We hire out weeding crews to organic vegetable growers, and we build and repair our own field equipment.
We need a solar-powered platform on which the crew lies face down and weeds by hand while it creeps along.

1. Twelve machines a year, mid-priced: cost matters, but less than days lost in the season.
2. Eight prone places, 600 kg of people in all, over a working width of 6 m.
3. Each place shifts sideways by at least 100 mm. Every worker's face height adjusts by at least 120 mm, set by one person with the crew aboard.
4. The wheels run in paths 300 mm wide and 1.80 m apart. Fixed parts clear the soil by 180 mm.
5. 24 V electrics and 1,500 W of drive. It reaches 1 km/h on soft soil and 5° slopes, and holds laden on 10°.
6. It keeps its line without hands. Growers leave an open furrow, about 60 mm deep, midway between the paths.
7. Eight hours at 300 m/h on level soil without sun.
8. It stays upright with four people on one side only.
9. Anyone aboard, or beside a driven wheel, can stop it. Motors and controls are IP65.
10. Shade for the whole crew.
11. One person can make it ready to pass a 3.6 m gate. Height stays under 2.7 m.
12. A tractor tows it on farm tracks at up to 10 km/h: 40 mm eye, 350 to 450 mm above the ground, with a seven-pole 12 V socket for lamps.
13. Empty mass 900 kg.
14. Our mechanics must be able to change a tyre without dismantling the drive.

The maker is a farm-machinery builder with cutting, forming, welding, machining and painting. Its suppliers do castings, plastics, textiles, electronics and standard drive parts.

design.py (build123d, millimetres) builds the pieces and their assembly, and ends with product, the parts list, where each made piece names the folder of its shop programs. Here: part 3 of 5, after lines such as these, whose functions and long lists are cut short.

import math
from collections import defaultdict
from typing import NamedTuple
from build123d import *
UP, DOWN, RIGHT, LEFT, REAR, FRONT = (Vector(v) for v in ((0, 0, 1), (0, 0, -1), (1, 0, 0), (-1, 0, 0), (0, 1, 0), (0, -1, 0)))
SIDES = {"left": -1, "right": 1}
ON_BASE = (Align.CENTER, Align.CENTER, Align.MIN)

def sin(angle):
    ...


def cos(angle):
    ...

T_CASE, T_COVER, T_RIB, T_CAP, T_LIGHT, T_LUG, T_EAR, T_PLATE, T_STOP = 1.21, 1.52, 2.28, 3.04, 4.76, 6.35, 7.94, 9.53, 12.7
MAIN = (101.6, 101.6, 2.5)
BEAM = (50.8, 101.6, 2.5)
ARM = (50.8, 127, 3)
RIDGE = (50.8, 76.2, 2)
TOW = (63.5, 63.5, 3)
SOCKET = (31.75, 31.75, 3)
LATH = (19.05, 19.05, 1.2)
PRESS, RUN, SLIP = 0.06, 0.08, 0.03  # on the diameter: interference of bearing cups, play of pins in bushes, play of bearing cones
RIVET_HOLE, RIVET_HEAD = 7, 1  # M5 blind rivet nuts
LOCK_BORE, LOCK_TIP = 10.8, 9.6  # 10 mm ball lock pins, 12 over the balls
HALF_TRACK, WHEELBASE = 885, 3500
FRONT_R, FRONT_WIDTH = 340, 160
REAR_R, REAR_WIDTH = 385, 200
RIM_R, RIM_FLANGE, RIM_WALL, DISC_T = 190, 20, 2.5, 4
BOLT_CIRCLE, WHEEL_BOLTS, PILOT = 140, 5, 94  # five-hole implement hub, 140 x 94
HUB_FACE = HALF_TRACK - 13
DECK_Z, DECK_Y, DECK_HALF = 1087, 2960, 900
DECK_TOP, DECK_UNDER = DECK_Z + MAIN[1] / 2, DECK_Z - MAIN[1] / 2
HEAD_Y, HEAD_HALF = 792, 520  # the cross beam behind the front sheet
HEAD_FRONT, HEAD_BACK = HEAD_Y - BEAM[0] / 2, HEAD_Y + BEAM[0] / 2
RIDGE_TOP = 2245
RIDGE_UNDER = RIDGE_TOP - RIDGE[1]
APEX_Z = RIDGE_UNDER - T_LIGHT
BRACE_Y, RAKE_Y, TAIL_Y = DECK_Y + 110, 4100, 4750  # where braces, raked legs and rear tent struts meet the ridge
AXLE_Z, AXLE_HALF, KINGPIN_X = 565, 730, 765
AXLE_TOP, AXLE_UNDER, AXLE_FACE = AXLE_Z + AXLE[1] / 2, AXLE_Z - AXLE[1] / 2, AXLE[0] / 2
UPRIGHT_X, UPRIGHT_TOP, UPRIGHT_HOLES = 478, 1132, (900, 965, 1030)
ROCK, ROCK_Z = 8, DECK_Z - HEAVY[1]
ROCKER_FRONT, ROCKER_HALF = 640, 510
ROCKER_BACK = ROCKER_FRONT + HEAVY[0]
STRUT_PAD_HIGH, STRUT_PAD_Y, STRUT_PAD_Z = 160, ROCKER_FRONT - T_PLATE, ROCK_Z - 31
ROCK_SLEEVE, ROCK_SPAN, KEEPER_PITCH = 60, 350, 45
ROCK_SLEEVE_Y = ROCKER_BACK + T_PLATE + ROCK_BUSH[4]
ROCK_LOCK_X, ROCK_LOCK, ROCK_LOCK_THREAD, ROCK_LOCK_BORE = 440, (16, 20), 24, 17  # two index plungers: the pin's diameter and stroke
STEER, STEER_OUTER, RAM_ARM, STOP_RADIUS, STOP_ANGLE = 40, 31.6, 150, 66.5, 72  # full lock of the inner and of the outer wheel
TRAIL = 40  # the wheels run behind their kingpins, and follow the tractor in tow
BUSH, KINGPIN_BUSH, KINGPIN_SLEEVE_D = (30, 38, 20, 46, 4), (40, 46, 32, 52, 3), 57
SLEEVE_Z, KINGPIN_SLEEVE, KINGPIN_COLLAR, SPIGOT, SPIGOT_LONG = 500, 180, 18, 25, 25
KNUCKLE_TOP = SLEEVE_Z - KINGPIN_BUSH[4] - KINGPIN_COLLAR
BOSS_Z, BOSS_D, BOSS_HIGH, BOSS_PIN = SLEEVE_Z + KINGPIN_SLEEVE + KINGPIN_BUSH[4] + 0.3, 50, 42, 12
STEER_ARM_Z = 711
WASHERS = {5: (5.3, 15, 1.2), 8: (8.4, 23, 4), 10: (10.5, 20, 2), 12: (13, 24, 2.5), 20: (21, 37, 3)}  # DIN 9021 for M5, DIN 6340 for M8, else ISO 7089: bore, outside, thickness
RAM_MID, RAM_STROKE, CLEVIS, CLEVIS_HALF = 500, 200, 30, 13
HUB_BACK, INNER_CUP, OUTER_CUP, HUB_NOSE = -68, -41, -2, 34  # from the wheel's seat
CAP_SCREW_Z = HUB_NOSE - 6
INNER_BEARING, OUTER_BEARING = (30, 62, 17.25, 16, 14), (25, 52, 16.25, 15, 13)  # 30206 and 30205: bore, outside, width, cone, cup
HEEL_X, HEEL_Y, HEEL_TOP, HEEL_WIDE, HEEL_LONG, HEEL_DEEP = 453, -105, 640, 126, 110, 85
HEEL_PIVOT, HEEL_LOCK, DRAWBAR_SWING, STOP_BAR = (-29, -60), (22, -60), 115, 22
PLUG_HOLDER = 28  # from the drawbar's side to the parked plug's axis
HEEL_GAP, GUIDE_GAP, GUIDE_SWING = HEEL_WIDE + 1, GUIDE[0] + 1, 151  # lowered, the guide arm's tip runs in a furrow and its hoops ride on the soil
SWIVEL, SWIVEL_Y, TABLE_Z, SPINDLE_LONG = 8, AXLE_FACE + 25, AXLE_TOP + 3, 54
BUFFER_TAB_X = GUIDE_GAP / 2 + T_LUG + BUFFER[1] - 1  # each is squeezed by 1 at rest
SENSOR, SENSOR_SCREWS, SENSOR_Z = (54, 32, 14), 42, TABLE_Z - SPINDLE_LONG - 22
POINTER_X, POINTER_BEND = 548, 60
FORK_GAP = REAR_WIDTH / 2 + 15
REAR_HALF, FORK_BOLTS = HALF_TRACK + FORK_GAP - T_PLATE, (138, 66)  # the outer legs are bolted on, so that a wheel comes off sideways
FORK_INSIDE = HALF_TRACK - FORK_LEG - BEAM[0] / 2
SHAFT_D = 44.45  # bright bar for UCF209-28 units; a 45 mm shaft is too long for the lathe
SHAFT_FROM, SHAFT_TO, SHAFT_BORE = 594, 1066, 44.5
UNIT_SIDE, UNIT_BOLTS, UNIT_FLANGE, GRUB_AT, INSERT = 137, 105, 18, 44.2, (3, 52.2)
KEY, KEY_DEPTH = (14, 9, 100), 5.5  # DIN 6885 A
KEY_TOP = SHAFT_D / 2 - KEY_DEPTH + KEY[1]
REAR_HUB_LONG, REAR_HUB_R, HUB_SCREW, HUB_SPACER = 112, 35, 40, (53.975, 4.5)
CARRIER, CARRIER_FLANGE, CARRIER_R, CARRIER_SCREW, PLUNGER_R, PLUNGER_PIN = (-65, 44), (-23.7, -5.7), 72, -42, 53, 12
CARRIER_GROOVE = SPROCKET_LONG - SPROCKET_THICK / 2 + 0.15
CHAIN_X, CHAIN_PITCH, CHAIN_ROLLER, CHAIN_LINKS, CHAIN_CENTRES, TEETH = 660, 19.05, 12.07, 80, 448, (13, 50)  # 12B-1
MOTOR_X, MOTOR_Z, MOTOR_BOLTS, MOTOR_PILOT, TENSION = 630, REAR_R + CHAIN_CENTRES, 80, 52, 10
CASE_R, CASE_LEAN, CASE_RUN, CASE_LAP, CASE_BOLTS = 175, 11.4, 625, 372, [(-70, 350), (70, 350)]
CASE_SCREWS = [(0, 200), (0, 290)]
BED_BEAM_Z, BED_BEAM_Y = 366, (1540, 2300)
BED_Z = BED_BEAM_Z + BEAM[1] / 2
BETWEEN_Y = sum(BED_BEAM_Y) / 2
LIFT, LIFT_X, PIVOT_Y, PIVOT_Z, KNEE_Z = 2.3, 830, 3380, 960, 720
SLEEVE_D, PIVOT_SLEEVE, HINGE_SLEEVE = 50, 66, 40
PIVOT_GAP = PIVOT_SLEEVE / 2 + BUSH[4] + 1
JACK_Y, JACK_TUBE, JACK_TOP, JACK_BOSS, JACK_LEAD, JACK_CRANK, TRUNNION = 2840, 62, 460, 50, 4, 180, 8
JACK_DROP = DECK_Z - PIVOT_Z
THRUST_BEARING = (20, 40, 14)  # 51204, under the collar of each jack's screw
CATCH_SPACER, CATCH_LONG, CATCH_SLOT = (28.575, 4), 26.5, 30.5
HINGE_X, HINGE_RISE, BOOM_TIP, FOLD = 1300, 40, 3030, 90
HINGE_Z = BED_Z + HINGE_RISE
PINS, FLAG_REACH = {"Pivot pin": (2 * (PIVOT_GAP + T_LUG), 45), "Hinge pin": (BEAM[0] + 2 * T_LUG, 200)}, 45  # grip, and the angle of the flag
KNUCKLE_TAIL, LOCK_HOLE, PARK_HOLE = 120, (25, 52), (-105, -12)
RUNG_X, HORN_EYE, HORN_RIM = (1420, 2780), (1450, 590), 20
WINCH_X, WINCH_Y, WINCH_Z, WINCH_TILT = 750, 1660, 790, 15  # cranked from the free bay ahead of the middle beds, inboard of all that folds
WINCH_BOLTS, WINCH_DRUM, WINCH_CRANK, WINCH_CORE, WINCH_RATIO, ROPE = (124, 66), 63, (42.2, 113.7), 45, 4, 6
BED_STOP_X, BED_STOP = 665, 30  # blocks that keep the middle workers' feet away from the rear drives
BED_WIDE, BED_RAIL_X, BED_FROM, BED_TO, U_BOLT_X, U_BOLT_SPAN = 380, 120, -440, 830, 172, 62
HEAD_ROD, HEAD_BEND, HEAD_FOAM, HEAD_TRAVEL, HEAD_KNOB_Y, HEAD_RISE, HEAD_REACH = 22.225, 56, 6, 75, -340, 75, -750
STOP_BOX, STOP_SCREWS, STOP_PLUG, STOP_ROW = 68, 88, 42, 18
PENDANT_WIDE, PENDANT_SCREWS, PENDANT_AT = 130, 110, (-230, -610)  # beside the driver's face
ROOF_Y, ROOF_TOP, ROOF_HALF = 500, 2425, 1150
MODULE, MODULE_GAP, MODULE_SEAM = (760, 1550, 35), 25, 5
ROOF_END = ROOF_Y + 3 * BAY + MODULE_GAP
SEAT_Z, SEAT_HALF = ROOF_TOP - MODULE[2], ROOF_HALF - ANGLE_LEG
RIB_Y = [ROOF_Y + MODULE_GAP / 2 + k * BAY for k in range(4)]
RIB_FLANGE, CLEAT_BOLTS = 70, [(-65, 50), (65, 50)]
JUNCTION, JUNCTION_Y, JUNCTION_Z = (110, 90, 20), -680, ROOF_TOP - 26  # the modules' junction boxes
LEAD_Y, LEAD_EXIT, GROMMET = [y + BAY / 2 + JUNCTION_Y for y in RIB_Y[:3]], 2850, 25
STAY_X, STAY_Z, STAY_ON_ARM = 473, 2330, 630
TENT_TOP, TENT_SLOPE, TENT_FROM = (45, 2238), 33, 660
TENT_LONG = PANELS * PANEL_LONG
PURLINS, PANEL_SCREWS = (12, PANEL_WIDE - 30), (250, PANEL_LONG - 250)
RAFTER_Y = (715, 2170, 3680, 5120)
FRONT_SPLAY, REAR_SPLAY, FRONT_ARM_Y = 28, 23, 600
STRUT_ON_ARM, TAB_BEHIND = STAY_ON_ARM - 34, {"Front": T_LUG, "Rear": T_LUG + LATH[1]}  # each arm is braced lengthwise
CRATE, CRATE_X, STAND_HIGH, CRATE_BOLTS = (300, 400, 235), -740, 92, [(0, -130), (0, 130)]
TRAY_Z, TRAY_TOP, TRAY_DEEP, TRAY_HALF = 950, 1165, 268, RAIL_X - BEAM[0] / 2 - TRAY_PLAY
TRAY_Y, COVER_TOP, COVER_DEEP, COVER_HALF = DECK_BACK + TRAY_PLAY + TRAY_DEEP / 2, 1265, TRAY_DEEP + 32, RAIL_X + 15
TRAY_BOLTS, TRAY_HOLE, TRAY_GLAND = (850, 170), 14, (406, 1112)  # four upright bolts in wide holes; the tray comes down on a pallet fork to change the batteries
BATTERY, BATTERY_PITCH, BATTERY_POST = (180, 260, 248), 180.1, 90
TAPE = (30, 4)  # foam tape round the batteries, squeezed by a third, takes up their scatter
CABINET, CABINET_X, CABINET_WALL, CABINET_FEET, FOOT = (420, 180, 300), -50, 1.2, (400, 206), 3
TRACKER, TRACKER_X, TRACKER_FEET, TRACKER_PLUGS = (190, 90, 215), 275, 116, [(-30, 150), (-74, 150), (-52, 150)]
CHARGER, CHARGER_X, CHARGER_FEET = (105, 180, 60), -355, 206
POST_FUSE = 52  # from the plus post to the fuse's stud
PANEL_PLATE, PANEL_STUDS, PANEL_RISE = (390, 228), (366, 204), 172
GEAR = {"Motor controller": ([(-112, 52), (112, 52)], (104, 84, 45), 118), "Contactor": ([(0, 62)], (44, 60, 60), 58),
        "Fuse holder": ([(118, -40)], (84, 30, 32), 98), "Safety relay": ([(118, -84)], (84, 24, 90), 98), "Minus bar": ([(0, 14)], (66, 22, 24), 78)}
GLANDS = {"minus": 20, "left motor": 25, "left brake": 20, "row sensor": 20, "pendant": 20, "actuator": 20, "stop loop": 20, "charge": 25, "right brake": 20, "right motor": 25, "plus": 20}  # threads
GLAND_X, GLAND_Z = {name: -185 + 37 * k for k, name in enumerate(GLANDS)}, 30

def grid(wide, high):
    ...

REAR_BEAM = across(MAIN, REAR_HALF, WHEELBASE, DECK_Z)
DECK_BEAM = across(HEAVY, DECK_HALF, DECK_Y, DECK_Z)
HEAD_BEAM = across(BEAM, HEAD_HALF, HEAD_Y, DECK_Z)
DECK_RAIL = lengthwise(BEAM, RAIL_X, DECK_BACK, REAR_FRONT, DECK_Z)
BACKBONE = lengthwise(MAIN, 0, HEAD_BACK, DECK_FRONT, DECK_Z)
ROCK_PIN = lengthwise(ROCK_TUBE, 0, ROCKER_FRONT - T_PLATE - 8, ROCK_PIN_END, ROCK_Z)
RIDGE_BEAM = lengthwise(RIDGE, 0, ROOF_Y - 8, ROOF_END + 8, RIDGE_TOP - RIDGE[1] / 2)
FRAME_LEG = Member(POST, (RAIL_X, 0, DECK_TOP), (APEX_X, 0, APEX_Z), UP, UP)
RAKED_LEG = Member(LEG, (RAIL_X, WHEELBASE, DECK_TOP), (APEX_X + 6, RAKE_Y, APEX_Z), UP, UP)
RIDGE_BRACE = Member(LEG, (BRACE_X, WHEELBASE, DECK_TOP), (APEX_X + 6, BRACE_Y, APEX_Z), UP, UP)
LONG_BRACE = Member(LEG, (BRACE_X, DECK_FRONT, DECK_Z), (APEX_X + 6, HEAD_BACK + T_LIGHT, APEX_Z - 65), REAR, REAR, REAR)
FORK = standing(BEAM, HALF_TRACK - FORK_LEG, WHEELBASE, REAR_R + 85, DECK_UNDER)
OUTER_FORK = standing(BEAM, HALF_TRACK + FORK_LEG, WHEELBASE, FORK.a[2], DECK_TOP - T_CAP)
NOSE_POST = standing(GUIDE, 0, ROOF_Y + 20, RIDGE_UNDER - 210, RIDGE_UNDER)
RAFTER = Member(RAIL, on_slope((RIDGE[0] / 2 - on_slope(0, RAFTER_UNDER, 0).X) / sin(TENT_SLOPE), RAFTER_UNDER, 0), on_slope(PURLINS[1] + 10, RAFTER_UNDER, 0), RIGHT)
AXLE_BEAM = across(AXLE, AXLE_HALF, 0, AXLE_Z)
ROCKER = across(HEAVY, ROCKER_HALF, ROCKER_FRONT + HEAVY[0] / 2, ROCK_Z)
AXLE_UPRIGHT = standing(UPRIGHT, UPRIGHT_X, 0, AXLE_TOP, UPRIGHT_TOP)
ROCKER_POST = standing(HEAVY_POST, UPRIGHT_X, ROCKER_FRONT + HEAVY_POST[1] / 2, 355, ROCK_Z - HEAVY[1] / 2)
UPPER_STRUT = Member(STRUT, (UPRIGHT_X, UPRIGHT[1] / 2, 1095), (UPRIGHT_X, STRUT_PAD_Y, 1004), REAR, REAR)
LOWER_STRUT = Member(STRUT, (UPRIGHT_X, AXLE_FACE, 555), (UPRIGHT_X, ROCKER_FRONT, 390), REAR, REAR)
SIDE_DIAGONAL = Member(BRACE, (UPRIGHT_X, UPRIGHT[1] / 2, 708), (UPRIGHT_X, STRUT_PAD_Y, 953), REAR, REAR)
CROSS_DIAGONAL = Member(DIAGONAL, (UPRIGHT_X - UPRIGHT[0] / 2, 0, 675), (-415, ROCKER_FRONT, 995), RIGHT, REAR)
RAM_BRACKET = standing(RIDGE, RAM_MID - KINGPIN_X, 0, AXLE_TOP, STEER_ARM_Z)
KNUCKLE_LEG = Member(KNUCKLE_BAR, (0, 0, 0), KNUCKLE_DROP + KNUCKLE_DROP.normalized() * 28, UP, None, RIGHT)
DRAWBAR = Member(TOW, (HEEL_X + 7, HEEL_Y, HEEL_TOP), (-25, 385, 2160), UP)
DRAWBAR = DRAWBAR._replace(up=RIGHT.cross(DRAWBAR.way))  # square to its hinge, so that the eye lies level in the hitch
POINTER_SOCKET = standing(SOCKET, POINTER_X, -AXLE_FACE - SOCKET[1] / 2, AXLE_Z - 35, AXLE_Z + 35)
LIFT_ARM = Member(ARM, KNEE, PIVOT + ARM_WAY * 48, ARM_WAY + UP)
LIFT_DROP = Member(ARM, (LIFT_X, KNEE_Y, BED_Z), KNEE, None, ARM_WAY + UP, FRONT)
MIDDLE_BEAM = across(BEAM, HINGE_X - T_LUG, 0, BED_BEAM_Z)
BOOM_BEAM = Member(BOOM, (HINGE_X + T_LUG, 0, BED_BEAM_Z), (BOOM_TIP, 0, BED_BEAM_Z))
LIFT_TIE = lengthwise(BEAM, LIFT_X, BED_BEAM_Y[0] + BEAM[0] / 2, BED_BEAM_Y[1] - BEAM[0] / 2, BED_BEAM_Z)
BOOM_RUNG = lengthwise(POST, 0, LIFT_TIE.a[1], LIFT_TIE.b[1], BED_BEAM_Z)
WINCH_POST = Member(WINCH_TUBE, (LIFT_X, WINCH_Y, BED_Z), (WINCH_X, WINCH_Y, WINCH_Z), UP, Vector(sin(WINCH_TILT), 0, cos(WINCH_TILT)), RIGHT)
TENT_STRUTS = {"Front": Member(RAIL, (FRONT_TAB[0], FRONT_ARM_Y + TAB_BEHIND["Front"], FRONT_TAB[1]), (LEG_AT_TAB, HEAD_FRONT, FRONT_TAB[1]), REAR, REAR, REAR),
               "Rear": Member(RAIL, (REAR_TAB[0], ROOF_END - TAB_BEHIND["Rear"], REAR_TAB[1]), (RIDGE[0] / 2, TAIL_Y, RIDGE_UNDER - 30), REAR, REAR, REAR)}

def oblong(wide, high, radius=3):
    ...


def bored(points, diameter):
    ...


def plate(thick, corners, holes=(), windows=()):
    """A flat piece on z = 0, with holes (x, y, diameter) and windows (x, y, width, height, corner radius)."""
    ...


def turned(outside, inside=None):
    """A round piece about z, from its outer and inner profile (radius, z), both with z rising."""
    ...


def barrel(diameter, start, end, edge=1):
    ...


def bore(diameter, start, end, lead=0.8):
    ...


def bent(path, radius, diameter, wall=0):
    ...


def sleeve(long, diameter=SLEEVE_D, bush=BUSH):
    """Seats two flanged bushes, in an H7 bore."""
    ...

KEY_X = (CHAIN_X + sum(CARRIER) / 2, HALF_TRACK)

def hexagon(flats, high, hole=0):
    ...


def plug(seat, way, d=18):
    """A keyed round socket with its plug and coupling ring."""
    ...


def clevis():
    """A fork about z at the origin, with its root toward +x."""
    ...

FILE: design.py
def make_actuator_rod():
    with BuildPart() as piece:
        add(clevis())
        with Locations(Plane.YZ.offset(54)):
            Cylinder(12.5, RAM_MID - RAM_STROKE / 2 - 95 - 54, align=ON_BASE)
    return piece.part


def make_jack_tube():
    with BuildPart() as piece:
        add(Pos(0, 0, -60) * plate(JACK_TOP + 60, oblong(JACK_TUBE, JACK_TUBE, 7)))
        with Locations(Plane.YZ):
            Cylinder(16, 2 * JACK_BOSS)  # trunnion bosses, tapped M12
            Hole(6)
        add(Pos(0, 0, -60) * plate(JACK_TOP + 45, oblong(50.4, 50.4, 5)), mode=Mode.SUBTRACT)
        Hole(THRUST_BEARING[0] / 2 + 0.05)
        add(Pos(0, 0, JACK_TOP) * turned(barrel(50, 0, THRUST_BEARING[2] - 1), bore(THRUST_BEARING[1], 0, THRUST_BEARING[2] - 1)))  # the bearing's cup
    return piece.part


def make_jack_leg():
    with BuildPart() as piece:
        add(Pos(0, 0, -JACK_DROP - 26) * plate(JACK_DROP + 326, oblong(50, 50, 5)))
        add(Pos(0, 0, -JACK_DROP - 26) * plate(JACK_DROP + 286, oblong(42, 42, 2)), mode=Mode.SUBTRACT)
        Hole(11.03)  # the nut
        with Locations(Plane((0, 0, -JACK_DROP), z_dir=RIGHT)):
            Hole(10.1)
    return piece.part


def make_jack_bearing():
    inside, outside, high = THRUST_BEARING
    with BuildPart() as piece:
        add([turned(barrel(outside, z, z + 4, 0.5), bore(inside + 0.1, z, z + 4, 0.5)) for z in (0, high - 4)])
        with Locations((0, 0, high / 2)), PolarLocations((inside + outside) / 4, 12):
            Sphere(3.5)
    return piece.part


def make_jack_screw():
    """The beds hang from its solid collar, on the thrust bearing. The collar at its tip keeps the leg from running off."""
    neck, seat = THRUST_BEARING[0] / 2, JACK_TOP + THRUST_BEARING[2]
    with BuildPart() as piece:
        add(turned([(19, 225), (19, 235), (11, 235), (11, JACK_TOP - 25), (19, JACK_TOP - 25), (19, JACK_TOP - 15.2), (neck, JACK_TOP - 15.2), (neck, seat), (25, seat), (25, seat + 12)]))
        add(bent([(0, 0, seat + 6), (0, 0, seat + 28), (JACK_CRANK, 0, JACK_TOP + 100), (JACK_CRANK, 0, JACK_TOP + 200)], 18, 14))
    return piece.part


def make_winch_frame():
    x, z = WINCH_CRANK
    with BuildPart() as piece:
        add(plate(4, oblong(144, 100), bored(grid(*WINCH_BOLTS), 11)))
        side = plate(4, [(-66, 2), (66, 2), (x + 20, z + 22, 16), (-32, WINCH_DRUM + 30, 30)], [(0, WINCH_DRUM, 16.1), (x, z, 16.1)])
        add([Plane.XZ.offset(y) * side for y in (-50, 46)])
    return piece.part


def make_winch_drum():
    """With its gear wheel; about z."""
    return turned([(52.8, -62), (52.8, -50.3), (8, -50.3), (8, -45.7), (54, -45.7), (54, -42), (WINCH_CORE / 2, -42), (WINCH_CORE / 2, 42), (54, 42), (54, 45.7), (8, 45.7), (8, 53)])


def make_winch_crank():
    """With its pinion and load brake; about z."""
    with BuildPart() as piece:
        add(turned([(13, -62), (13, -50.3), (8, -50.3), (8, 50.1), (24, 50.1), (24, 76)]))
        with BuildSketch(Plane.XY.offset(76)), Locations((110, 0)):
            SlotCenterToCenter(220, 28)
        extrude(amount=8)
        add(Pos(220, 0, 0) * turned([(13, 84), (13, 190), (9, 194)]))
    return piece.part


def make_towing_eye():
    with BuildPart() as piece:
        with Locations((62, 0)):
            Torus(33, 13)
        with BuildSketch(Plane.YZ.offset(-20)):
            RectangleRounded(TOW[0] - 2 * TOW[2] - 0.3, TOW[1] - 2 * TOW[2] - 0.3, 6)
        extrude(amount=28)
        with BuildSketch(Plane.YZ.offset(8)):
            RectangleRounded(48, 28, 6)
        extrude(amount=28)
    return piece.part


def make_head_foam():
    return bent([(side * BED_RAIL_X, y, HEAD_RISE) for side, y in ((1, -655), (1, HEAD_REACH), (-1, HEAD_REACH), (-1, -655))], HEAD_BEND, HEAD_ROD + 2 * HEAD_FOAM, HEAD_FOAM - 0.03)


def make_module_frame():
    wide, long, high = MODULE
    with BuildPart() as piece:
        Box(wide, long, high, align=ON_BASE)
        Box(wide - 56, long - 56, 2, align=ON_BASE, mode=Mode.SUBTRACT)
        with Locations((0, 0, 2)):
            Box(wide - 4, long - 4, high - 10, align=ON_BASE, mode=Mode.SUBTRACT)
            Box(wide - 24, long - 24, high, align=ON_BASE, mode=Mode.SUBTRACT)
        with Locations((0, 0, high - 6)):
            Box(wide - 8, long - 8, 4.5, align=ON_BASE, mode=Mode.SUBTRACT)  # groove for the laminate
    return piece.part


def make_module_back():
    with BuildPart() as piece:
        with Locations((0, 0, MODULE[2] - 6)):
            Box(MODULE[0] - 8, MODULE[1] - 8, 1, align=ON_BASE)
        with Locations((0, JUNCTION_Y, JUNCTION_Z - SEAT_Z)):
            Box(*JUNCTION, align=ON_BASE)
    return piece.part


def make_module_glass():
    with BuildPart() as piece:
        with Locations((0, 0, MODULE[2] - 5)):
            Box(MODULE[0] - 12, MODULE[1] - 12, 3.5, align=ON_BASE)
    return piece.part


def make_crate():
    wide, long, high = CRATE
    with BuildPart() as piece:
        with BuildSketch():
            RectangleRounded(wide - 30, long - 30, 18)
        extrude(amount=high)
        for z, thick in ((high - 18, 18), (high - 55, 4), (0, 10)):
            with BuildSketch(Plane.XY.offset(z)):
                RectangleRounded(wide, long, 20)
            extrude(amount=thick)  # rim and bands
        with BuildSketch():
            with GridLocations(wide - 90, 0, 2, 1):
                Rectangle(4, long - 4)
            with GridLocations(0, (long - 90) / 2, 1, 3):
                Rectangle(wide - 4, 4)
        extrude(amount=high)  # ribs
        with BuildSketch(Plane.XY.offset(3)):
            RectangleRounded(wide - 35, long - 35, 16)
        extrude(amount=high, mode=Mode.SUBTRACT)
        with BuildSketch(Plane.XZ), Locations((0, high - 35)):
            SlotOverall(100, 24)
        extrude(amount=long, both=True, mode=Mode.SUBTRACT)  # hand holes
        with Locations(CRATE_BOLTS):
            Hole(4.5, 5)
    return piece.part


def make_battery():
    with BuildPart() as piece:
        add(plate(BATTERY[2], oblong(*BATTERY[:2], 8)))
        chamfer(piece.faces().sort_by(Axis.Z)[0].edges(), 3)
        with Locations((0, 0, BATTERY[2])):
            with GridLocations(0, 2 * BATTERY_POST, 1, 2):
                Cylinder(9, 22, align=ON_BASE)  # posts
            with Locations((0, 40)), GridLocations(56, 0, 3, 1):
                Cylinder(14, 3, align=ON_BASE)  # valve caps
    return piece.part


def make_tape(long):
    return plate(TAPE[1], Rectangle(long, TAPE[0]))


def make_post_fuse():
    return plate(20, [(-15, -15, 12), (POST_FUSE, -15, 4), (POST_FUSE, 15, 4), (-15, 15, 12)], [(0, 0, 18)])


DOOR_SCREWS = grid(CABINET[0] - 16, CABINET[2] - 60)
PLATE_STAND = 12
SWITCH_AT = (PANEL_RISE - 60, 110)


def make_cabinet():
    """Its back lies on z = 0, its floor on y = 0, and it opens toward +z. It stands on outside feet, so that no screw pierces it."""
    wide, deep, high = CABINET
    with BuildPart() as piece:
        with Locations((0, high / 2, 0)):
            Box(wide, high, deep, align=ON_BASE)
            with Locations((0, 0, CABINET_WALL)):
                Box(wide - 2 * CABINET_WALL, high - 2 * CABINET_WALL, deep, align=ON_BASE, mode=Mode.SUBTRACT)
            with Locations([(x, y, deep - 7) for x, y in DOOR_SCREWS]):
                Box(13.8, 14, 14)
                Cylinder(2, 14, mode=Mode.SUBTRACT)
        with Locations([(x, PANEL_RISE + y, CABINET_WALL) for x, y in grid(*PANEL_STUDS)]):
            Cylinder(7, PLATE_STAND - CABINET_WALL, align=ON_BASE)
            Cylinder(3, PLATE_STAND, align=ON_BASE, mode=Mode.SUBTRACT)
        for name, size in GLANDS.items():
            with Locations((GLAND_X[name], GLAND_Z)):
                Hole(size / 2 + 0.1, 5)
        foot = plate(FOOT, oblong(18, CABINET_FEET[1] + 18), bored([(0, -CABINET_FEET[1] / 2), (0, CABINET_FEET[1] / 2)], 5.5))
        add([Plane.XZ * Pos(side * CABINET_FEET[0] / 2, deep / 2) * foot for side in (-1, 1)])
        with Locations(Plane((-wide / 2, *SWITCH_AT), z_dir=RIGHT)):
            Hole(10.1, 5)
    return piece.part


def make_cabinet_door():
    return plate(1.5, oblong(CABINET[0], CABINET[2]), bored(DOOR_SCREWS, 4.5))


def make_gland(d):
    with BuildPart() as piece:
        add(hexagon(d + 5, 6.5))
        add(turned([(d / 2, -8), (d / 2, 6.5), (d / 2 + 2, 6.5), (d / 2 + 2, d + 2), (d / 2 - 2, d + 7)]))
        Hole(d / 2 - 3.8)
    return piece.part


def make_tube_plug(tube):
    outside, inside = tube[0] / 2, tube[0] / 2 - tube[1] + 0.03
    return turned([(inside - 1, -12), (inside, -10), (inside, 0), (outside, 0), (outside, 2), (outside - 3, 4)])


def make_square_plug(tube):
    side, _, wall = tube
    with BuildPart() as piece:
        add(plate(3, oblong(side, side, 2 * wall)))
        with BuildSketch():
            RectangleRounded(side - 2 * wall + PRESS, side - 2 * wall + PRESS, 2 * wall)  # over its ribs, as fitted
            Rectangle(side - 2 * wall - 5, side - 2 * wall - 5, mode=Mode.SUBTRACT)
        extrude(amount=-12)
    return piece.part


def make_grommet():
    neck, wall = GROMMET / 2, RIDGE[2]
    return turned([(neck - 0.5, -wall - 2), (neck + 1, -wall), (neck, -wall), (neck, 0), (neck + 3, 0), (neck + 2, 2)], bore(20, -wall - 2, 2))


def make_gland_nut(d):
    return hexagon(d + 6, 6, d)


def make_main_switch():
    """The body lies inside the wall, the neck and key outside."""
    with BuildPart() as piece:
        add(turned([(24, -36), (24, 0), (10, 0), (10, 14), (5, 14), (5, 22)]))
        with Locations((0, 0, 30)):
            Box(18, 6, 18)
    return piece.part


def make_gear(name):
    """A unit in the cabinet: its case on a foot with two screw holes."""
    _, (wide, high, deep), pitch = GEAR[name]
    with BuildPart() as piece:
        add(plate(FOOT, oblong(pitch + 12, high), bored([(-pitch / 2, 0), (pitch / 2, 0)], 4.5)))
        add(plate(deep, oblong(wide, high)))
    return piece.part


def make_tracker():
    wide, deep, high = TRACKER
    with BuildPart() as piece:
        add(plate(FOOT, oblong(wide - 40, TRACKER_FEET + 18), bored([(0, -TRACKER_FEET / 2), (0, TRACKER_FEET / 2)], 5.5)))
        add(plate(high, oblong(wide, deep, 12)))
        with Locations((0, deep / 2, high / 2 + 60)), GridLocations(16, 0, 10, 1):
            Box(9, 36, high - 40, mode=Mode.SUBTRACT)  # fins
        add([plug((x, -deep / 2, z), FRONT) for x, z in TRACKER_PLUGS])
    return piece.part

def make_charger():
    wide, deep, high = CHARGER
    with BuildPart() as piece:
        add(plate(FOOT, oblong(wide - 40, CHARGER_FEET + 18), bored([(0, -CHARGER_FEET / 2), (0, CHARGER_FEET / 2)], 5.5)))
        add(plate(high, oblong(wide, deep, 10)))
        with Locations((0, 0, high)), GridLocations(14, 0, 6, 1):
            Box(7, deep, 16, mode=Mode.SUBTRACT)  # fins
        add(plug((-wide / 2, 40, 26), LEFT, 24))  # capped inlet
    return piece.part


def make_stop_box():
    with BuildPart() as piece:
        add(plate(FOOT, oblong(STOP_SCREWS + 14, 24), bored([(-STOP_SCREWS / 2, 0), (STOP_SCREWS / 2, 0)], 5.5)))
        add(plate(53, oblong(STOP_BOX, STOP_BOX, 6)))
        add([plug(way * STOP_BOX / 2 + Vector(0, y, STOP_PLUG), way) for way in (LEFT, RIGHT) for y in (-STOP_ROW, STOP_ROW)])
    return piece.part


def make_stop_button():
    return turned([(14.7, 53), (14.7, 64), (10, 64), (10, 73), (20, 75), (20, 86), (12, 92)])


def make_pendant():
    with BuildPart() as piece:
        add(plate(FOOT, oblong(PENDANT_WIDE, 40), bored([(-PENDANT_SCREWS / 2, 0), (PENDANT_SCREWS / 2, 0)], 5.5)))
        add(Pos(0, -60, 0) * plate(60, oblong(90, 170, 10)))
        add(Pos(0, -105, 60) * turned([(20, 0), (8, 22), (5, 22), (5, 50), (12, 56), (12, 76), (6, 82)]))  # joystick
        add(Pos(0, -45, 60) * turned([(14, 0), (12, 16)]))  # speed knob
        with Locations((0, 0, 60)):
            Box(50, 20, 4)  # charge gauge
    return piece.part


# ---------------------------------------------------------------- Putting it together

PLACES, BODIES = defaultdict(list), defaultdict(list, frame=[])
JOINS, JOINTS, STOPS, LOOPS, COUPLES, DRIVES, CABLES = [], [], [], [], [], [], []


class Stage:
    """What is built up in one place. put() places a copy, notes its body, its joins and the way it comes from, and gives its name."""

    def __init__(self, name, body):
        self.name, self.body, self.steps = name, body, []

    def put(self, piece, place, way=None, travel=120, body=None, **joins):
        self.steps.append({"put": [], **self.approach(way, travel)})
        return self.also(piece, place, body, **joins)

    def also(self, piece, place, body=None, **joins):
        """Another part of the bought unit that was just put."""
        PLACES[piece].append(place)
        name = f"{piece}-{len(PLACES[piece])}"
        self.steps[-1]["put"].append(name)
        BODIES[body or self.body].append(name)
        JOINS.extend([name, other, kind] for kind, others in joins.items() for other in ([others] if isinstance(others, str) else others))
        return name

    def add(self, stage, way, travel=150):
        self.steps += [{"group": stage.name, "steps": stage.steps}, {"put": ["@" + stage.name], **self.approach(way, travel)}]

    def screw(self, piece, seat, grip=None, body=None):
        """A screw whose head bears at seat, and its lock nut if it goes through a grip. Without a nut, a machine screw is set with thread locker."""
        way, (thread, long) = Plane(seat).z_dir, piece.split()[-1].split("x")
        name = self.put(piece, seat, way, float(long) + 2, body)
        if grip:
            self.put(f"Nut {thread}", seat * Pos(0, 0, -grip) * Rot(180, 0, 0), -way, float(long) - grip + 2, body)
        return name

    def rivet_nuts(self, seats, beam, body=None):
        for seat in seats:
            self.put("Rivet nut", seat, Plane(seat).z_dir, 15, body, stake=beam)

    def lock(self, name, grip, seat, on):
        """A ball lock pin, which is drawn by hand as far as the mouth of its hole, and taken out."""
        way, long = Plane(seat).z_dir, grip + LOCK_TIP
        joint(name, "slide", on, name, seat.position, way, (0, long - 3), comes_out=True)
        return self.put(f"Lock pin 10x{grip}", seat, way, long + 2, name)

    def pin(self, piece, lug, body=None):
        """A flag pin, screwed to the outer face of a lug."""
        place, way = lug * Rot(0, 0, PINS[piece][1]), Plane(lug).z_dir
        welded = Stage(f"{piece.lower()} {len(PLACES[piece]) + 1}", body or self.body)
        pin = welded.put(piece, place)
        welded.put("Pin flag", place, way, 20, weld=pin)
        self.add(welded, way, PINS[piece][0] + 15)
        self.screw("Bolt M6x10", place * Pos(FLAG_REACH, 0, T_CAP), body=body)

    def bush(self, piece, sleeve, middle, way, long, travel=45):
        for out in (way, -way):
            self.put(piece, at(Vector(middle) + out * long / 2, out), out, travel, press=sleeve)

    @staticmethod
    def approach(way, travel):
        return {} if way is None else way if isinstance(way, dict) else {"from": list(way), "travel": travel}


def at(origin, z=UP, x=None):
    return Plane(origin, x_dir=x or (RIGHT if abs(z.X) < 0.5 else REAR), z_dir=z).location


def flank(x, y, z, thick):
    """A plate that stands lengthwise, with its middle at x."""
    return at((x - thick / 2, y, z), RIGHT, REAR)


def facing(x, y, z, thick, side=1):
    """A plate that stands across, with its middle at y and its own x toward that side."""
    return at((x, y + side * thick / 2, z), FRONT * side, RIGHT * side)


def joint(name, kind, on, moves, point, axis, span=None, **more):
    JOINTS.append({"name": name, "type": kind, "on": on, "moves": moves, "at": list(point), "axis": list(axis), **({"range": list(span)} if span else {}), **more})


def stop(name, value, *between):
    STOPS.append({"joint": name, "at": value, "between": between})


def weld_chassis(shop):
    rear = shop.put("Rear beam", REAR_BEAM.place)
    rails = [shop.put("Deck rail", DECK_RAIL.on(s).place, FRONT, weld=rear) for s in (-1, 1)]
    deck = shop.put("Deck beam", DECK_BEAM.place, FRONT, weld=rails)
    backbone = shop.put("Backbone", BACKBONE.place, FRONT, weld=deck)
    head = shop.put("Head beam", HEAD_BEAM.place, FRONT, weld=backbone)
    sleeves = [shop.put("Rock sleeve", at((0, ROCK_SLEEVE_Y + y, ROCK_Z), REAR), DOWN, weld=beam) for y, beam in ((0, head), (ROCK_SPAN, backbone))]  # in line on a mandrel
    for s in (-1, 1):
        out = RIGHT * s
        shop.put("Rock housing", flank(s * (MAIN[0] + T_LIGHT) / 2, ROCK_SLEEVE_Y, ROCK_Z, T_LIGHT), out, weld=[head, backbone, *sleeves])
        shop.put("Rock lock lug", facing(s * ROCK_LOCK_X, HEAD_FRONT - T_STOP / 2, ROCK_Z, T_STOP), FRONT, weld=head)
        shop.put("Fork flange", flank(s * (REAR_HALF + T_PLATE / 2), WHEELBASE, DECK_Z, T_PLATE), out, weld=rear)
        shop.put("Main cap", at((s * DECK_HALF, DECK_Y, DECK_Z), out, REAR * s), out, weld=deck)
        shop.put("Beam cap", at((s * HEAD_HALF, HEAD_Y, DECK_Z), out, REAR * s), out, weld=head)
        for k in (-1, 1):
            shop.put("Pivot lug", flank(s * LIFT_X + k * (PIVOT_GAP + T_LUG / 2), PIVOT_Y, PIVOT_Z, T_LUG), FRONT, weld=rear)
            shop.put("Trunnion lug", flank(s * LIFT_X + k * (JACK_BOSS + TRUNNION / 2), JACK_Y, DECK_Z, T_LUG), FRONT, weld=deck)
        leg = shop.put("Fork leg", FORK.on(s)._replace(up=FRONT * s).place, DOWN, weld=rear)
        shop.put("Bearing plate", flank(s * (HALF_TRACK - FORK_GAP - T_PLATE / 2), WHEELBASE, REAR_R, T_PLATE), out, weld=leg)
        hanger = shop.put("Motor plate", flank(s * (MOTOR_X + T_EAR / 2), WHEELBASE, REAR_R, T_EAR), DOWN, weld=rear)
        shop.put("Motor gusset", facing(s * MOTOR_X, WHEELBASE, DECK_UNDER, T_LIGHT, -s), -out, weld=[rear, hanger])
    for s, rail in zip((-1, 1), rails):
        for k in (-1, 1):
            foot = at((s * TRAY_BOLTS[0] / 2, TRAY_Y + k * TRAY_BOLTS[1] / 2, TRAY_Z + T_COVER), UP, RIGHT * s)
            hanger = shop.put("Tray hanger", foot, LEFT * s, weld=rail)
            shop.put("Weld nut", foot * Pos(0, 0, T_LIGHT), UP, 20, weld=hanger)
    cover = shop.put("Battery cover", Pos(0, TRAY_Y, COVER_TOP), UP, weld=[deck, *rails])
    for s, rail in zip((-1, 1), rails):
        shop.put("Cover end", flank(s * (COVER_HALF + T_COVER / 2), TRAY_Y, DECK_TOP, T_COVER), RIGHT * s, weld=[cover, rail])
    pads, legs = [], {}
    for y, beam, piece, leg in ((HEAD_Y, head, "Frame leg", FRAME_LEG), (DECK_Y, deck, "Frame leg", FRAME_LEG), (BRACE_Y, rear, "Ridge brace", RIDGE_BRACE), (RAKE_Y, rear, "Raked leg", RAKED_LEG)):
        legs[y] = {s: shop.put(piece, Pos(0, y - leg.b[1], 0) * leg.on(s).place, UP, weld=beam) for s in (-1, 1)}
        pads.append(shop.put("Apex pad", Pos(0, y, APEX_Z), UP, weld=legs[y].values()))
    gusset = shop.put("Brace gusset", facing(0, HEAD_BACK + T_LIGHT / 2, APEX_Z, T_LIGHT), REAR, weld=legs[HEAD_Y].values())
    for s in (-1, 1):
        shop.put("Long brace", LONG_BRACE.on(s).place, RIGHT * s, weld=[gusset, deck])
    ridge = shop.put("Ridge", RIDGE_BEAM.place, UP, weld=pads)
    tail = shop.put("Strut lug", facing(0, TAIL_Y - T_PLATE / 2, RIDGE_UNDER, T_PLATE), DOWN, weld=ridge)
    nose = shop.put("Nose post", NOSE_POST.place, DOWN, weld=ridge)
    for s in (-1, 1):
        for end, root, out in (("Front", legs[HEAD_Y][s], FRONT), ("Rear", tail, REAR)):
            strut = shop.put(f"{end} tent strut", TENT_STRUTS[end].on(s).place, RIGHT * s, weld=root)
            shop.put("Arm tab", arm_place(end, -s * out.Y) * Pos(STAY_ON_ARM, 0, -TAB_BEHIND[end]), out, weld=strut)
    for end, out in ((RIDGE_BEAM.a, FRONT), (RIDGE_BEAM.b, REAR)):
        shop.put("Ridge cap", at(end, out, LEFT * out.Y), out, weld=ridge)
    for y, out in RIB_FACES:
        shop.put("Roof cleat", facing(0, y - out.Y * T_PLATE / 2, RIDGE_TOP, T_PLATE), UP, weld=ridge)
    shop.put("Front gusset", GABLES["Front"] * Pos(0, 0, -T_LIGHT), DOWN, weld=ridge)
    shop.put("Rear gusset", GABLES["Rear"] * Pos(0, 0, -T_LIGHT), DOWN, weld=ridge)
    for s in (-1, 1):
        rafters = [shop.put("Rafter", Pos(0, y, 0) * RAFTER.on(s).place, RIGHT * s, weld=ridge) for y in RAFTER_Y]
        for down in PURLINS:
            shop.put("Purlin", slope(s) * Pos(0, down, -LATH[1] / 2), Plane(slope(s)).z_dir, weld=rafters)
    stand = shop.put("Crate stand", Pos(CRATE_X, WHEELBASE, DECK_TOP), UP, weld=rear)
    shop.put("Crate shelf", Pos(CRATE_X, WHEELBASE, DECK_TOP + STAND_HIGH), UP, weld=stand)
    for name, y, out in zip(sleeves, (0, ROCK_SPAN + ROCK_SLEEVE), (FRONT, REAR)):
        shop.put("Rock bush", at((0, ROCK_SLEEVE_Y + y, ROCK_Z), out), out, 60, press=name)
    shop.put("Guide plug", at(NOSE_POST.a, DOWN), DOWN, 20, press=nose)


RIB_FACES = [(ROOF_Y, FRONT), *((y - RIB_FLANGE / 2, REAR) for y in RIB_Y[1:3]), (ROOF_END, REAR)]  # where each rib lies on its cleat
GABLES = {"Front": at((0, FRONT_ARM_Y, RIDGE_UNDER), FRONT, RIGHT), "Rear": at((0, ROOF_END, RIDGE_UNDER), REAR, LEFT)}


def slope(s):
    """The plane of a side cloth: x along the ridge, y down the slope."""
    return at((s * TENT_TOP[0], TENT_FROM + TENT_LONG * (s > 0), TENT_TOP[1]), Vector(s * cos(TENT_SLOPE), 0, sin(TENT_SLOPE)), FRONT * s)


def winch_seat(s):
    """The top of a winch post, which slopes toward the boom."""
    return Pos(s * WINCH_X, WINCH_Y, WINCH_Z) * Rot(0, s * WINCH_TILT, 0) * Rot(0, 0, 180)


def fit_lift(shop):
    lift = Stage("lift frame", "lift")
    beams = [lift.put("Front middle beam", Pos(0, BED_BEAM_Y[0], 0) * MIDDLE_BEAM.place)]
    ties = {s: lift.put("Lift tie", LIFT_TIE.on(s).place, REAR, weld=beams) for s in (-1, 1)}
    beams.append(lift.put("Rear middle beam", Pos(0, BED_BEAM_Y[1], 0) * MIDDLE_BEAM.place, REAR, weld=ties.values()))
    for k in (-1, 0, 1):
        lift.put("Bed stop", Pos(k * BED_STOP_X, BED_BEAM_Y[1], BED_Z), UP, weld=beams[1])
    sleeves = {}
    for s in (-1, 1):
        out = RIGHT * s
        for y, beam in zip(BED_BEAM_Y, beams):
            lift.put("Butt plate", flank(s * (HINGE_X - T_LUG / 2), y, BED_BEAM_Z, T_LUG), out, weld=beam)
            for k in (-1, 1):
                lift.put("Hinge lug", facing(s * HINGE_X, y + k * (BEAM[0] + T_LUG) / 2, HINGE_Z, T_LUG, s), REAR * k, weld=beam)
        drop = lift.put("Lift drop", LIFT_DROP.on(s).place, UP, weld=[ties[s], beams[1]])
        arm = lift.put("Lift arm", LIFT_ARM.on(s).place, UP, weld=drop)
        sleeves[s] = lift.put("Pivot sleeve", flank(s * LIFT_X, PIVOT_Y, PIVOT_Z, PIVOT_SLEEVE), out, weld=arm)
        for k in (-1, 1):
            lift.put("Jack lug", flank(s * LIFT_X + k * (ARM[0] + T_LUG) / 2, JACK_Y, PIVOT_Z, T_LUG), RIGHT * k, weld=arm)
        post = lift.put("Winch post", WINCH_POST.on(s).place, UP, weld=ties[s])
        lift.put("Winch plate", winch_seat(s), UP, weld=post)
    for s, name in sleeves.items():
        lift.bush("Bush", name, (s * LIFT_X, PIVOT_Y, PIVOT_Z), RIGHT, PIVOT_SLEEVE)
    shop.add(lift, DOWN, 200)
    joint("bed lift", "hinge", "frame", "lift", (0, PIVOT_Y, PIVOT_Z), LEFT, (-LIFT, LIFT), holds_by=["Jack tube-1", "Jack screw-1"])
    for side, s in SIDES.items():
        shop.pin("Pivot pin", flank(s * LIFT_X + PIVOT_GAP + T_LUG, PIVOT_Y, PIVOT_Z, 0))
        jack, trunnion = f"{side} jack", Vector(s * LIFT_X, JACK_Y, DECK_Z)
        shop.put("Jack tube", Pos(trunnion), FRONT, body=jack)
        shop.also("Jack bearing", Pos(trunnion + UP * JACK_TOP), jack)
        leg, screw = shop.also("Jack leg", Pos(trunnion), jack + " leg"), shop.also("Jack screw", Pos(trunnion), jack + " crank")
        for out in (LEFT, RIGHT):
            shop.put("Trunnion spacer", at(trunnion + out * JACK_BOSS, UP, out), out, 20, jack)
            shop.put("Washer M12", at(trunnion + out * (JACK_BOSS + TRUNNION), out), out, 20, jack)
            shop.screw("Bolt M12x30", at(trunnion + out * (JACK_BOSS + TRUNNION + WASHERS[12][2]), out), body=jack)
            catch = shop.put("Catch spacer", at(trunnion + DOWN * JACK_DROP + out * (ARM[0] / 2 + T_LUG), UP, out), out, 35, "lift")
        half = ARM[0] / 2 + T_LUG + CATCH_LONG
        shop.screw("Bolt M20x150", at(trunnion + DOWN * JACK_DROP + RIGHT * s * half, RIGHT * s), 2 * half, "lift")
        joint(jack, "hinge", "frame", jack, trunnion, RIGHT)
        joint(jack + " leg", "slide", jack, jack + " leg", trunnion, UP, (-25, 25))
        joint(jack + " crank", "hinge", jack, jack + " crank", trunnion, UP)
        LOOPS.append({"between": [jack + " leg", "lift"], "at": trunnion + DOWN * JACK_DROP, "axis": RIGHT})
        COUPLES.append({"follows": jack + " crank", "drive": jack + " leg", "ratio": -360 / JACK_LEAD, "between": [screw, leg], "unit": True})
    for end in (-LIFT, LIFT):
        stop("bed lift", end, catch, "Trunnion lug-4")


def fit_boom(shop, side, s):
    boom, out = Stage(f"{side} boom", f"{side} boom"), RIGHT * s
    shift = Pos((s < 0) * -(BOOM_BEAM.a[0] + BOOM_TIP), 0, 0)
    beams = [boom.put(f"Front {side} boom beam", Pos(0, BED_BEAM_Y[0], 0) * shift * BOOM_BEAM.place)]
    rungs = [boom.put("Boom rung", Pos(s * x, 0, 0) * BOOM_RUNG.place, REAR, weld=beams) for x in RUNG_X]
    beams.append(boom.put("Rear boom beam", Pos(0, BED_BEAM_Y[1], 0) * shift * BOOM_BEAM.place, REAR, weld=rungs))
    boom.put("Rope horn", facing(s * RUNG_X[0], WINCH_Y, BED_BEAM_Z, T_LUG, s), UP, weld=rungs[0])
    sleeves = {}
    for y, beam in zip(BED_BEAM_Y, beams):
        butt = boom.put("Butt plate", flank(s * (HINGE_X + T_LUG / 2), y, BED_BEAM_Z, T_LUG), -out, weld=beam)
        boom.put("Boom end", flank(s * (BOOM_TIP + T_CAP / 2), y, BED_BEAM_Z, T_CAP), out, weld=beam)
        pad = boom.put("Hinge pad", Pos(s * (HINGE_X + KNUCKLE_TAIL / 2 + 16), y, BED_Z), UP, weld=beam)
        knuckles = [boom.put("Hinge knuckle", facing(s * HINGE_X, y + k * 12, HINGE_Z, T_LUG, s), UP, weld=pad) for k in (-1, 1)]
        sleeves[y] = boom.put("Hinge sleeve", facing(s * HINGE_X, y, HINGE_Z, HINGE_SLEEVE), FRONT, weld=knuckles)
    for y, name in sleeves.items():
        boom.bush("Bush", name, (s * HINGE_X, y, HINGE_Z), FRONT, HINGE_SLEEVE)
    shop.add(boom, out)
    for y in BED_BEAM_Y:
        shop.pin("Hinge pin", facing(s * HINGE_X, y - s * (BEAM[0] / 2 + T_LUG), HINGE_Z, 0, s), "lift")
    shop.lock(f"{side} boom pin", 80, at((s * (HINGE_X + PARK_HOLE[0]), BED_BEAM_Y[0] - BEAM[0] / 2 - T_LUG, HINGE_Z + PARK_HOLE[1]), FRONT), "lift")  # parked
    base = winch_seat(s) * Pos(0, 0, T_LUG)
    drum_place, crank_place = (base * at((x, 0, z), REAR, DOWN) for x, z in ((0, WINCH_DRUM), WINCH_CRANK))
    frame = shop.put("Winch frame", base, Plane(base).z_dir, 30, "lift")
    drum, crank = shop.also("Winch drum", drum_place, f"{side} drum"), shop.also("Winch crank", crank_place, f"{side} winch crank")
    for x, y in grid(*WINCH_BOLTS):
        shop.screw("Bolt M10x25", base * Pos(x, y, -T_LUG) * Rot(180, 0, 0), T_LUG + 4, "lift")
    joint(boom.name, "hinge", "lift", boom.name, (s * HINGE_X, BETWEEN_Y, HINGE_Z), FRONT * s, (0, FOLD), holds_by=[frame, crank])
    stop(boom.name, 0, butt, f"Butt plate-{3 + s}")
    stop(boom.name, FOLD, knuckles[0], "Rear middle beam-1")
    joint(f"{side} drum", "hinge", "lift", f"{side} drum", drum_place.position, FRONT)
    joint(f"{side} winch crank", "hinge", "lift", f"{side} winch crank", crank_place.position, FRONT)
    # Both winches hoist with the crank turning clockwise, against their load brakes: the right rope runs onto the top of its drum, the left one onto the underside.
    start, eye = drum_place.position + Plane(base).z_dir * s * (WINCH_CORE + ROPE) / 2, Vector(s * HORN_EYE[0], WINCH_Y, HORN_EYE[1])
    hinge = Vector(s * HINGE_X, WINCH_Y, HINGE_Z)
    hauled = (eye - start).length - (hinge + (eye - hinge).rotate(Axis.Y, -s * FOLD) - start).length
    # The crank drives, and the rope's lever changes as the boom rises: this is the mean ratio
    COUPLES.append({"follows": f"{side} drum", "drive": boom.name, "ratio": round(math.degrees(2 * hauled / (WINCH_CORE + ROPE)) / FOLD, 2), "cable": True})
    COUPLES.append({"follows": f"{side} winch crank", "drive": f"{side} drum", "ratio": -WINCH_RATIO, "between": [crank, drum], "unit": True})
    way = (eye - start).normalized()
    loop = [(-20, 20, way), (0, 0, FRONT), (-20, -20, -way), (-40, 0, REAR), (-60, 20, -way)]  # the eye, closed by a ferrule
    CABLES.append({"d": ROPE, "finish": "zinc steel", "through": [[f"{side} drum", start, way], ["lift", start + way * 70, way], *([boom.name, eye + way * along + REAR * aside, to] for along, aside, to in loop)]})


def fit_wheel(stage, end, centre, out, body):
    place = at(centre, out, UP)
    stage.put(f"{end} rim", place, out, 200, body)
    stage.also(f"{end} tyre", place, body)
    for k in range(WHEEL_BOLTS):
        stage.screw("Bolt M14x20", place * Rot(0, 0, 360 * k / WHEEL_BOLTS) * Pos(BOLT_CIRCLE / 2, 0, HUB_FACE - HALF_TRACK + DISC_T), body=body)


def fit_rear_drive(shop, side, s):
    wheel, out = Stage(f"{side} rear wheel", f"{side} rear wheel"), RIGHT * s
    on_axis = lambda x, z=REAR_R: Vector(s * x, WHEELBASE, z)
    key_z = REAR_R + SHAFT_D / 2 - KEY_DEPTH
    wheel.put("Wheel shaft", at(on_axis(SHAFT_FROM), UP, out))
    wheel.put("Key", Pos(on_axis(KEY_X[1], key_z)), UP, 20)
    wheel.put("Rear hub", at(on_axis(HUB_FACE), out, UP), out, 280)
    wheel.put("Set screw", Pos(on_axis(HUB_FACE + HUB_SCREW, REAR_R + KEY_TOP + 12)), UP, 20)
    for way in (out, -out):
        wheel.put("Hub spacer", at(on_axis(HALF_TRACK) + way * REAR_HUB_LONG / 2, UP, way), way, 250)
    fit_wheel(wheel, "Rear", on_axis(HALF_TRACK), out, wheel.body)
    # To change a tyre, this leg slides off the shaft with its bearing, and the wheel is unbolted from the hub; shaft and chain stay.
    fork = Stage(f"{side} outer leg", "frame")
    leg = fork.put("Outer fork leg", OUTER_FORK.on(s).place)
    fork.put("Beam cap", at(OUTER_FORK.on(s).b), UP, weld=leg)
    for piece, z in (("Fork flange", DECK_Z), ("Bearing plate", REAR_R)):
        fork.put(piece, flank(s * (HALF_TRACK + FORK_GAP + T_PLATE / 2), WHEELBASE, z, T_PLATE), -out, weld=leg)
    shop.add(fork, out)
    for y, z in grid(*FORK_BOLTS):
        shop.screw("Bolt M12x35", at(on_axis(HALF_TRACK + FORK_GAP + T_PLATE, DECK_Z) + Vector(0, y, z), out), 2 * T_PLATE)
    shop.add(wheel, DOWN, 500)
    for way in (out, -out):
        place = at(on_axis(HALF_TRACK) + way * (FORK_GAP + T_PLATE), way, DOWN)
        shop.put("Bearing unit", place, way, 180)
        shop.also("Bearing insert", place, wheel.body)
        shop.put("Grub screw", at(place.position + way * GRUB_AT + DOWN * (SHAFT_D / 2 + 8), DOWN), DOWN, 12, wheel.body)
        for x, y in grid(UNIT_BOLTS, UNIT_BOLTS):
            shop.screw("Bolt M14x45", place * Pos(x, y, UNIT_FLANGE), UNIT_FLANGE + T_PLATE)
    seats = [at(on_axis(FORK_INSIDE, REAR_R + z), -out) for _, z in CASE_SCREWS]
    shop.rivet_nuts(seats, f"Fork leg-{1 + (s > 0)}")
    shop.put("Case back", flank(s * (FORK_INSIDE - RIVET_HEAD - T_CASE / 2), WHEELBASE, REAR_R, T_CASE), {"turn": {"at": on_axis(0), "axis": RIGHT, "angle": -90}, "path": [-out * 130, REAR * 700]})
    for seat in seats:
        shop.screw("Screw M5x16", seat * Pos(0, 0, RIVET_HEAD + T_CASE))
    motor = Stage(f"{side} gearmotor", f"{side} motor shaft")
    case = motor.put("Gearmotor", motor_place(s), body="frame")
    output = motor.also("Gearmotor shaft", at(on_axis(MOTOR_X, MOTOR_Z), out, UP))
    small = motor.put("Motor sprocket", at(on_axis(CHAIN_X, MOTOR_Z), out, UP), out, 50)
    motor.put("Set screw", Pos(on_axis(CHAIN_X + 20, MOTOR_Z + 30)), UP, 20)
    shop.add(motor, {"path": [DOWN * 190, -out * 150]})
    for y, z in grid(MOTOR_BOLTS, MOTOR_BOLTS):
        seat = at(on_axis(MOTOR_X + T_EAR, MOTOR_Z) + Vector(0, y, z), out)
        shop.put("Washer M10", seat, out, 4)
        shop.screw("Bolt M10x25", seat * Pos(0, 0, WASHERS[10][2]))
    shop.put("Key", Pos(on_axis(KEY_X[0], key_z)), UP, 20, wheel.body)
    clutch, place = Stage(f"{side} freewheel", wheel.body), at(on_axis(CHAIN_X), out, UP)
    carrier = clutch.put("Sprocket carrier", place)
    large = clutch.put("Wheel sprocket", place, out, 60)
    clutch.put("Circlip 65", place * Pos(0, 0, CARRIER_GROOVE), out, 25, snap=carrier)
    for k in (-1, 1):
        clutch.put("Index plunger", place * at((0, k * PLUNGER_R, CARRIER_FLANGE[0]), DOWN), -out, 40)
    shop.add(clutch, -out, 120)
    shop.put("Set screw", Pos(on_axis(CHAIN_X + CARRIER_SCREW, REAR_R + KEY_TOP + 12)), UP, 20, wheel.body)
    chain = shop.put("Chain", at(on_axis(CHAIN_X), out, UP), {"in_place": "wound"})  # laid round both sprockets and closed with its connecting link
    guard = Stage(f"{side} chain case", "frame")
    lid = guard.put("Case cover", flank(s * (MOTOR_X - T_CASE / 2), WHEELBASE, REAR_R, T_CASE))
    guard.put("Case band", at(on_axis(MOTOR_X), out, REAR * s), out, weld=lid)  # stitch-welded
    shop.add(guard, {"path": [-out * 480, DOWN * 900]})
    for y, z in CASE_BOLTS:
        shop.screw("Bolt M6x10", at(on_axis(MOTOR_X - T_CASE) + Vector(0, y, z), -out))
    joint(wheel.name, "hinge", "frame", wheel.body, on_axis(HALF_TRACK), RIGHT)
    joint(motor.body, "hinge", "frame", motor.body, on_axis(MOTOR_X, MOTOR_Z), RIGHT)
    COUPLES.append({"follows": motor.body, "drive": wheel.name, "between": [small, large], "belt": chain})
    DRIVES.append({"joint": wheel.name, "by": [case, output], "rated": 750, "peak": 1180, "speed": 46, "brake": True})  # 2.39 N m x 385 x 0.82 at 38 A; the peak at 60 A


def motor_place(s):
    return at((s * MOTOR_X, WHEELBASE, MOTOR_Z), RIGHT * s, REAR * s)


HEEL = Pos(HEEL_X, HEEL_Y, HEEL_TOP)
PLUG_PARK = DRAWBAR.place * at((590, -TOW[0] / 2 - PLUG_HOLDER, 0), LEFT, FRONT)


def weld_axle():
    axle = Stage("front axle", "axle")
    beam = axle.put("Axle beam", AXLE_BEAM.place)
    uprights, sleeves, posts = {}, {}, {}
    for s in (-1, 1):
        out = RIGHT * s
        axle.put("Axle cap", at((s * AXLE_HALF, 0, AXLE_Z), out, REAR * s), out, weld=beam)
        ears = [axle.put("Kingpin ear", at((s * KINGPIN_X, 0, z), UP, out), way, weld=beam) for z, way in ((AXLE_TOP, UP), (AXLE_UNDER - T_LUG, DOWN))]
        sleeves[s] = axle.put("Kingpin sleeve", Pos(s * KINGPIN_X, 0, SLEEVE_Z), UP, 130, weld=ears)
        radial = Vector(-s * sin(STOP_ANGLE), cos(STOP_ANGLE))
        axle.put("Steering stop", at((s * KINGPIN_X, 0, AXLE_TOP + T_LUG), radial.cross(UP), radial) * Pos(0, 0, -T_STOP / 2), UP, weld=[ears[0], sleeves[s]])
        uprights[s] = axle.put("Upright", AXLE_UPRIGHT.on(s).place, UP, weld=beam)
        axle.put("Upright cap", Pos(s * UPRIGHT_X, 0, UPRIGHT_TOP), UP, weld=uprights[s])
        strut = axle.put("Lower strut", LOWER_STRUT.on(s).place, REAR, weld=beam)
        posts[s] = axle.put("Rocker post", ROCKER_POST.on(s).place, REAR, weld=strut)
    cheeks = [axle.put("Drawbar cheek", flank(HEEL_X + s * (HEEL_GAP + T_PLATE) / 2, HEEL_Y, HEEL_TOP, T_PLATE), FRONT, weld=beam) for s in (-1, 1)]
    lowered = HEEL * Pos(0, *HEEL_PIVOT) * Rot(DRAWBAR_SWING, 0, 0) * Pos(0, *HEEL_PIVOT).inverse()
    axle.put("Drawbar stop", HEEL * Pos(0, (HEEL_LONG - STOP_BAR) / 2, -HEEL_DEEP - T_PLATE), UP, weld=cheeks)
    axle.put("Drawbar stop", lowered * at((0, -HEEL_LONG / 2, -STOP_BAR / 2), FRONT), DOWN, weld=cheeks)
    swivel_z = TABLE_Z - BUSH[4] - HINGE_SLEEVE
    swivel = axle.put("Hinge sleeve", Pos(0, SWIVEL_Y, swivel_z), REAR, weld=beam)
    axle.put("Sensor bracket", Pos(0, SWIVEL_Y, SENSOR_Z - T_CAP), REAR, weld=beam)
    for s in (-1, 1):
        axle.put("Buffer tab", flank(s * (BUFFER_TAB_X + T_LUG / 2), 0, AXLE_TOP, T_LUG), UP, weld=beam)
    socket = axle.put("Pointer socket", POINTER_SOCKET.place, FRONT, weld=beam)
    axle.put("Weld nut", at((POINTER_X, -AXLE_FACE - SOCKET[1], AXLE_Z), FRONT), FRONT, 20, weld=socket)
    bracket = axle.put("Ram bracket", RAM_BRACKET.place, UP, weld=beam)
    axle.put("Ram tab", Pos(RAM_MID - KINGPIN_X, 0, STEER_ARM_Z), UP, weld=bracket)
    rocker = axle.put("Rocker", ROCKER.place, UP, weld=posts.values())
    pads = {s: axle.put("Strut pad", at((s * UPRIGHT_X, ROCKER_FRONT, STRUT_PAD_Z), FRONT), FRONT, weld=[rocker, posts[s]]) for s in (-1, 1)}  # over the post's seam, which is ground flush
    axle.put("Side diagonal", SIDE_DIAGONAL.place, RIGHT, weld=[uprights[1], pads[1]])
    axle.put("Cross diagonal", CROSS_DIAGONAL.place, UP, weld=[uprights[1], rocker])
    for s in (-1, 1):
        axle.put("Upper strut", UPPER_STRUT.on(s).place, RIGHT * s, weld=[uprights[s], pads[s]])
        axle.put("Rock stop", flank(s * (ROCKER_HALF + T_PLATE / 2), ROCKER_BACK, ROCK_Z, T_PLATE), RIGHT * s, weld=rocker)
        axle.put("Rock lock pad", at((s * ROCK_LOCK_X, ROCKER_BACK, ROCK_Z), REAR), REAR, weld=rocker)
    doublers = [axle.put("Rocker doubler", at((0, y, ROCK_Z), out), out, 30, weld=rocker) for y, out in ((ROCKER_FRONT, FRONT), (ROCKER_BACK, REAR))]
    axle.put("Rock pin", ROCK_PIN.place, REAR, 140, weld=doublers[0])  # welded at its front end only, where it isn't bent
    axle.bush("Bush", swivel, (0, SWIVEL_Y, swivel_z + HINGE_SLEEVE / 2), UP, HINGE_SLEEVE, 20)
    for s, name in sleeves.items():
        axle.bush("Kingpin bush", name, (s * KINGPIN_X, 0, SLEEVE_Z + KINGPIN_SLEEVE / 2), UP, KINGPIN_SLEEVE)
    return axle

def fit_knuckle(axle, side, s):
    out, x, wheel = RIGHT * s, s * KINGPIN_X, f"{side} front wheel"
    on_hub = lambda z, way=out: at((s * (HUB_FACE + z), TRAIL, FRONT_R), way, UP)
    knuckle = Stage(f"{side} knuckle", f"{side} knuckle")
    leg = knuckle.put("Knuckle leg", Pos(x, 0, KNUCKLE_TOP) * KNUCKLE_LEG.place)
    knuckle.put("Kingpin", Pos(x, 0, KNUCKLE_TOP), UP, 40, weld=leg)
    stub = knuckle.put("Stub axle", on_hub(0), out, 50, weld=leg)
    axle.add(knuckle, DOWN, 250)
    lever = Stage(f"{side} steering lever", knuckle.body)
    boss = lever.put("Steering boss", Pos(x, 0, BOSS_Z))
    lever.put("Steering arm", at((x, 0, STEER_ARM_Z + T_PLATE * (s > 0)), DOWN * s, -out), UP, 30, weld=boss)
    axle.add(lever, UP, 60)
    axle.put("Spring pin 10x50", at((x, 0, BOSS_Z + BOSS_PIN), out), out, 60, knuckle.body, press=boss)
    hub = Stage(f"{side} front hub", wheel)
    barrel = hub.put("Front hub", on_hub(0))
    for name, z, way in (("Inner", INNER_CUP, -out), ("Outer", OUTER_CUP, out)):
        hub.put(f"{name} bearing cup", on_hub(z, way), way, 40, press=barrel)
        hub.also(f"{name} bearing cone", on_hub(z, way), knuckle.body, press=stub)
    hub.put("Hub seal", on_hub(HUB_BACK), -out, 20, press=barrel)
    axle.add(hub, out, 130)
    axle.put("Washer M20", on_hub(OUTER_CUP + OUTER_BEARING[2]), out, 40, knuckle.body)
    axle.put("Nut M20", on_hub(OUTER_CUP + OUTER_BEARING[2] + WASHERS[20][2]), out, 40, knuckle.body)
    axle.put("Hub cap", on_hub(HUB_NOSE), out, 40, wheel, press=barrel)
    axle.put("Hub set screw", on_hub(CAP_SCREW_Z) * at((OUTER_BEARING[1] / 2 + 6, 0, 0), RIGHT), UP, 12, wheel)
    fit_wheel(axle, "Front", (s * HALF_TRACK, TRAIL, FRONT_R), out, wheel)
    joint(f"{side} steering", "hinge", "axle", knuckle.body, (x, 0, AXLE_Z), UP, sorted((s * STEER, -s * STEER_OUTER)))
    joint(wheel, "hinge", knuckle.body, wheel, (s * HALF_TRACK, TRAIL, FRONT_R), RIGHT)
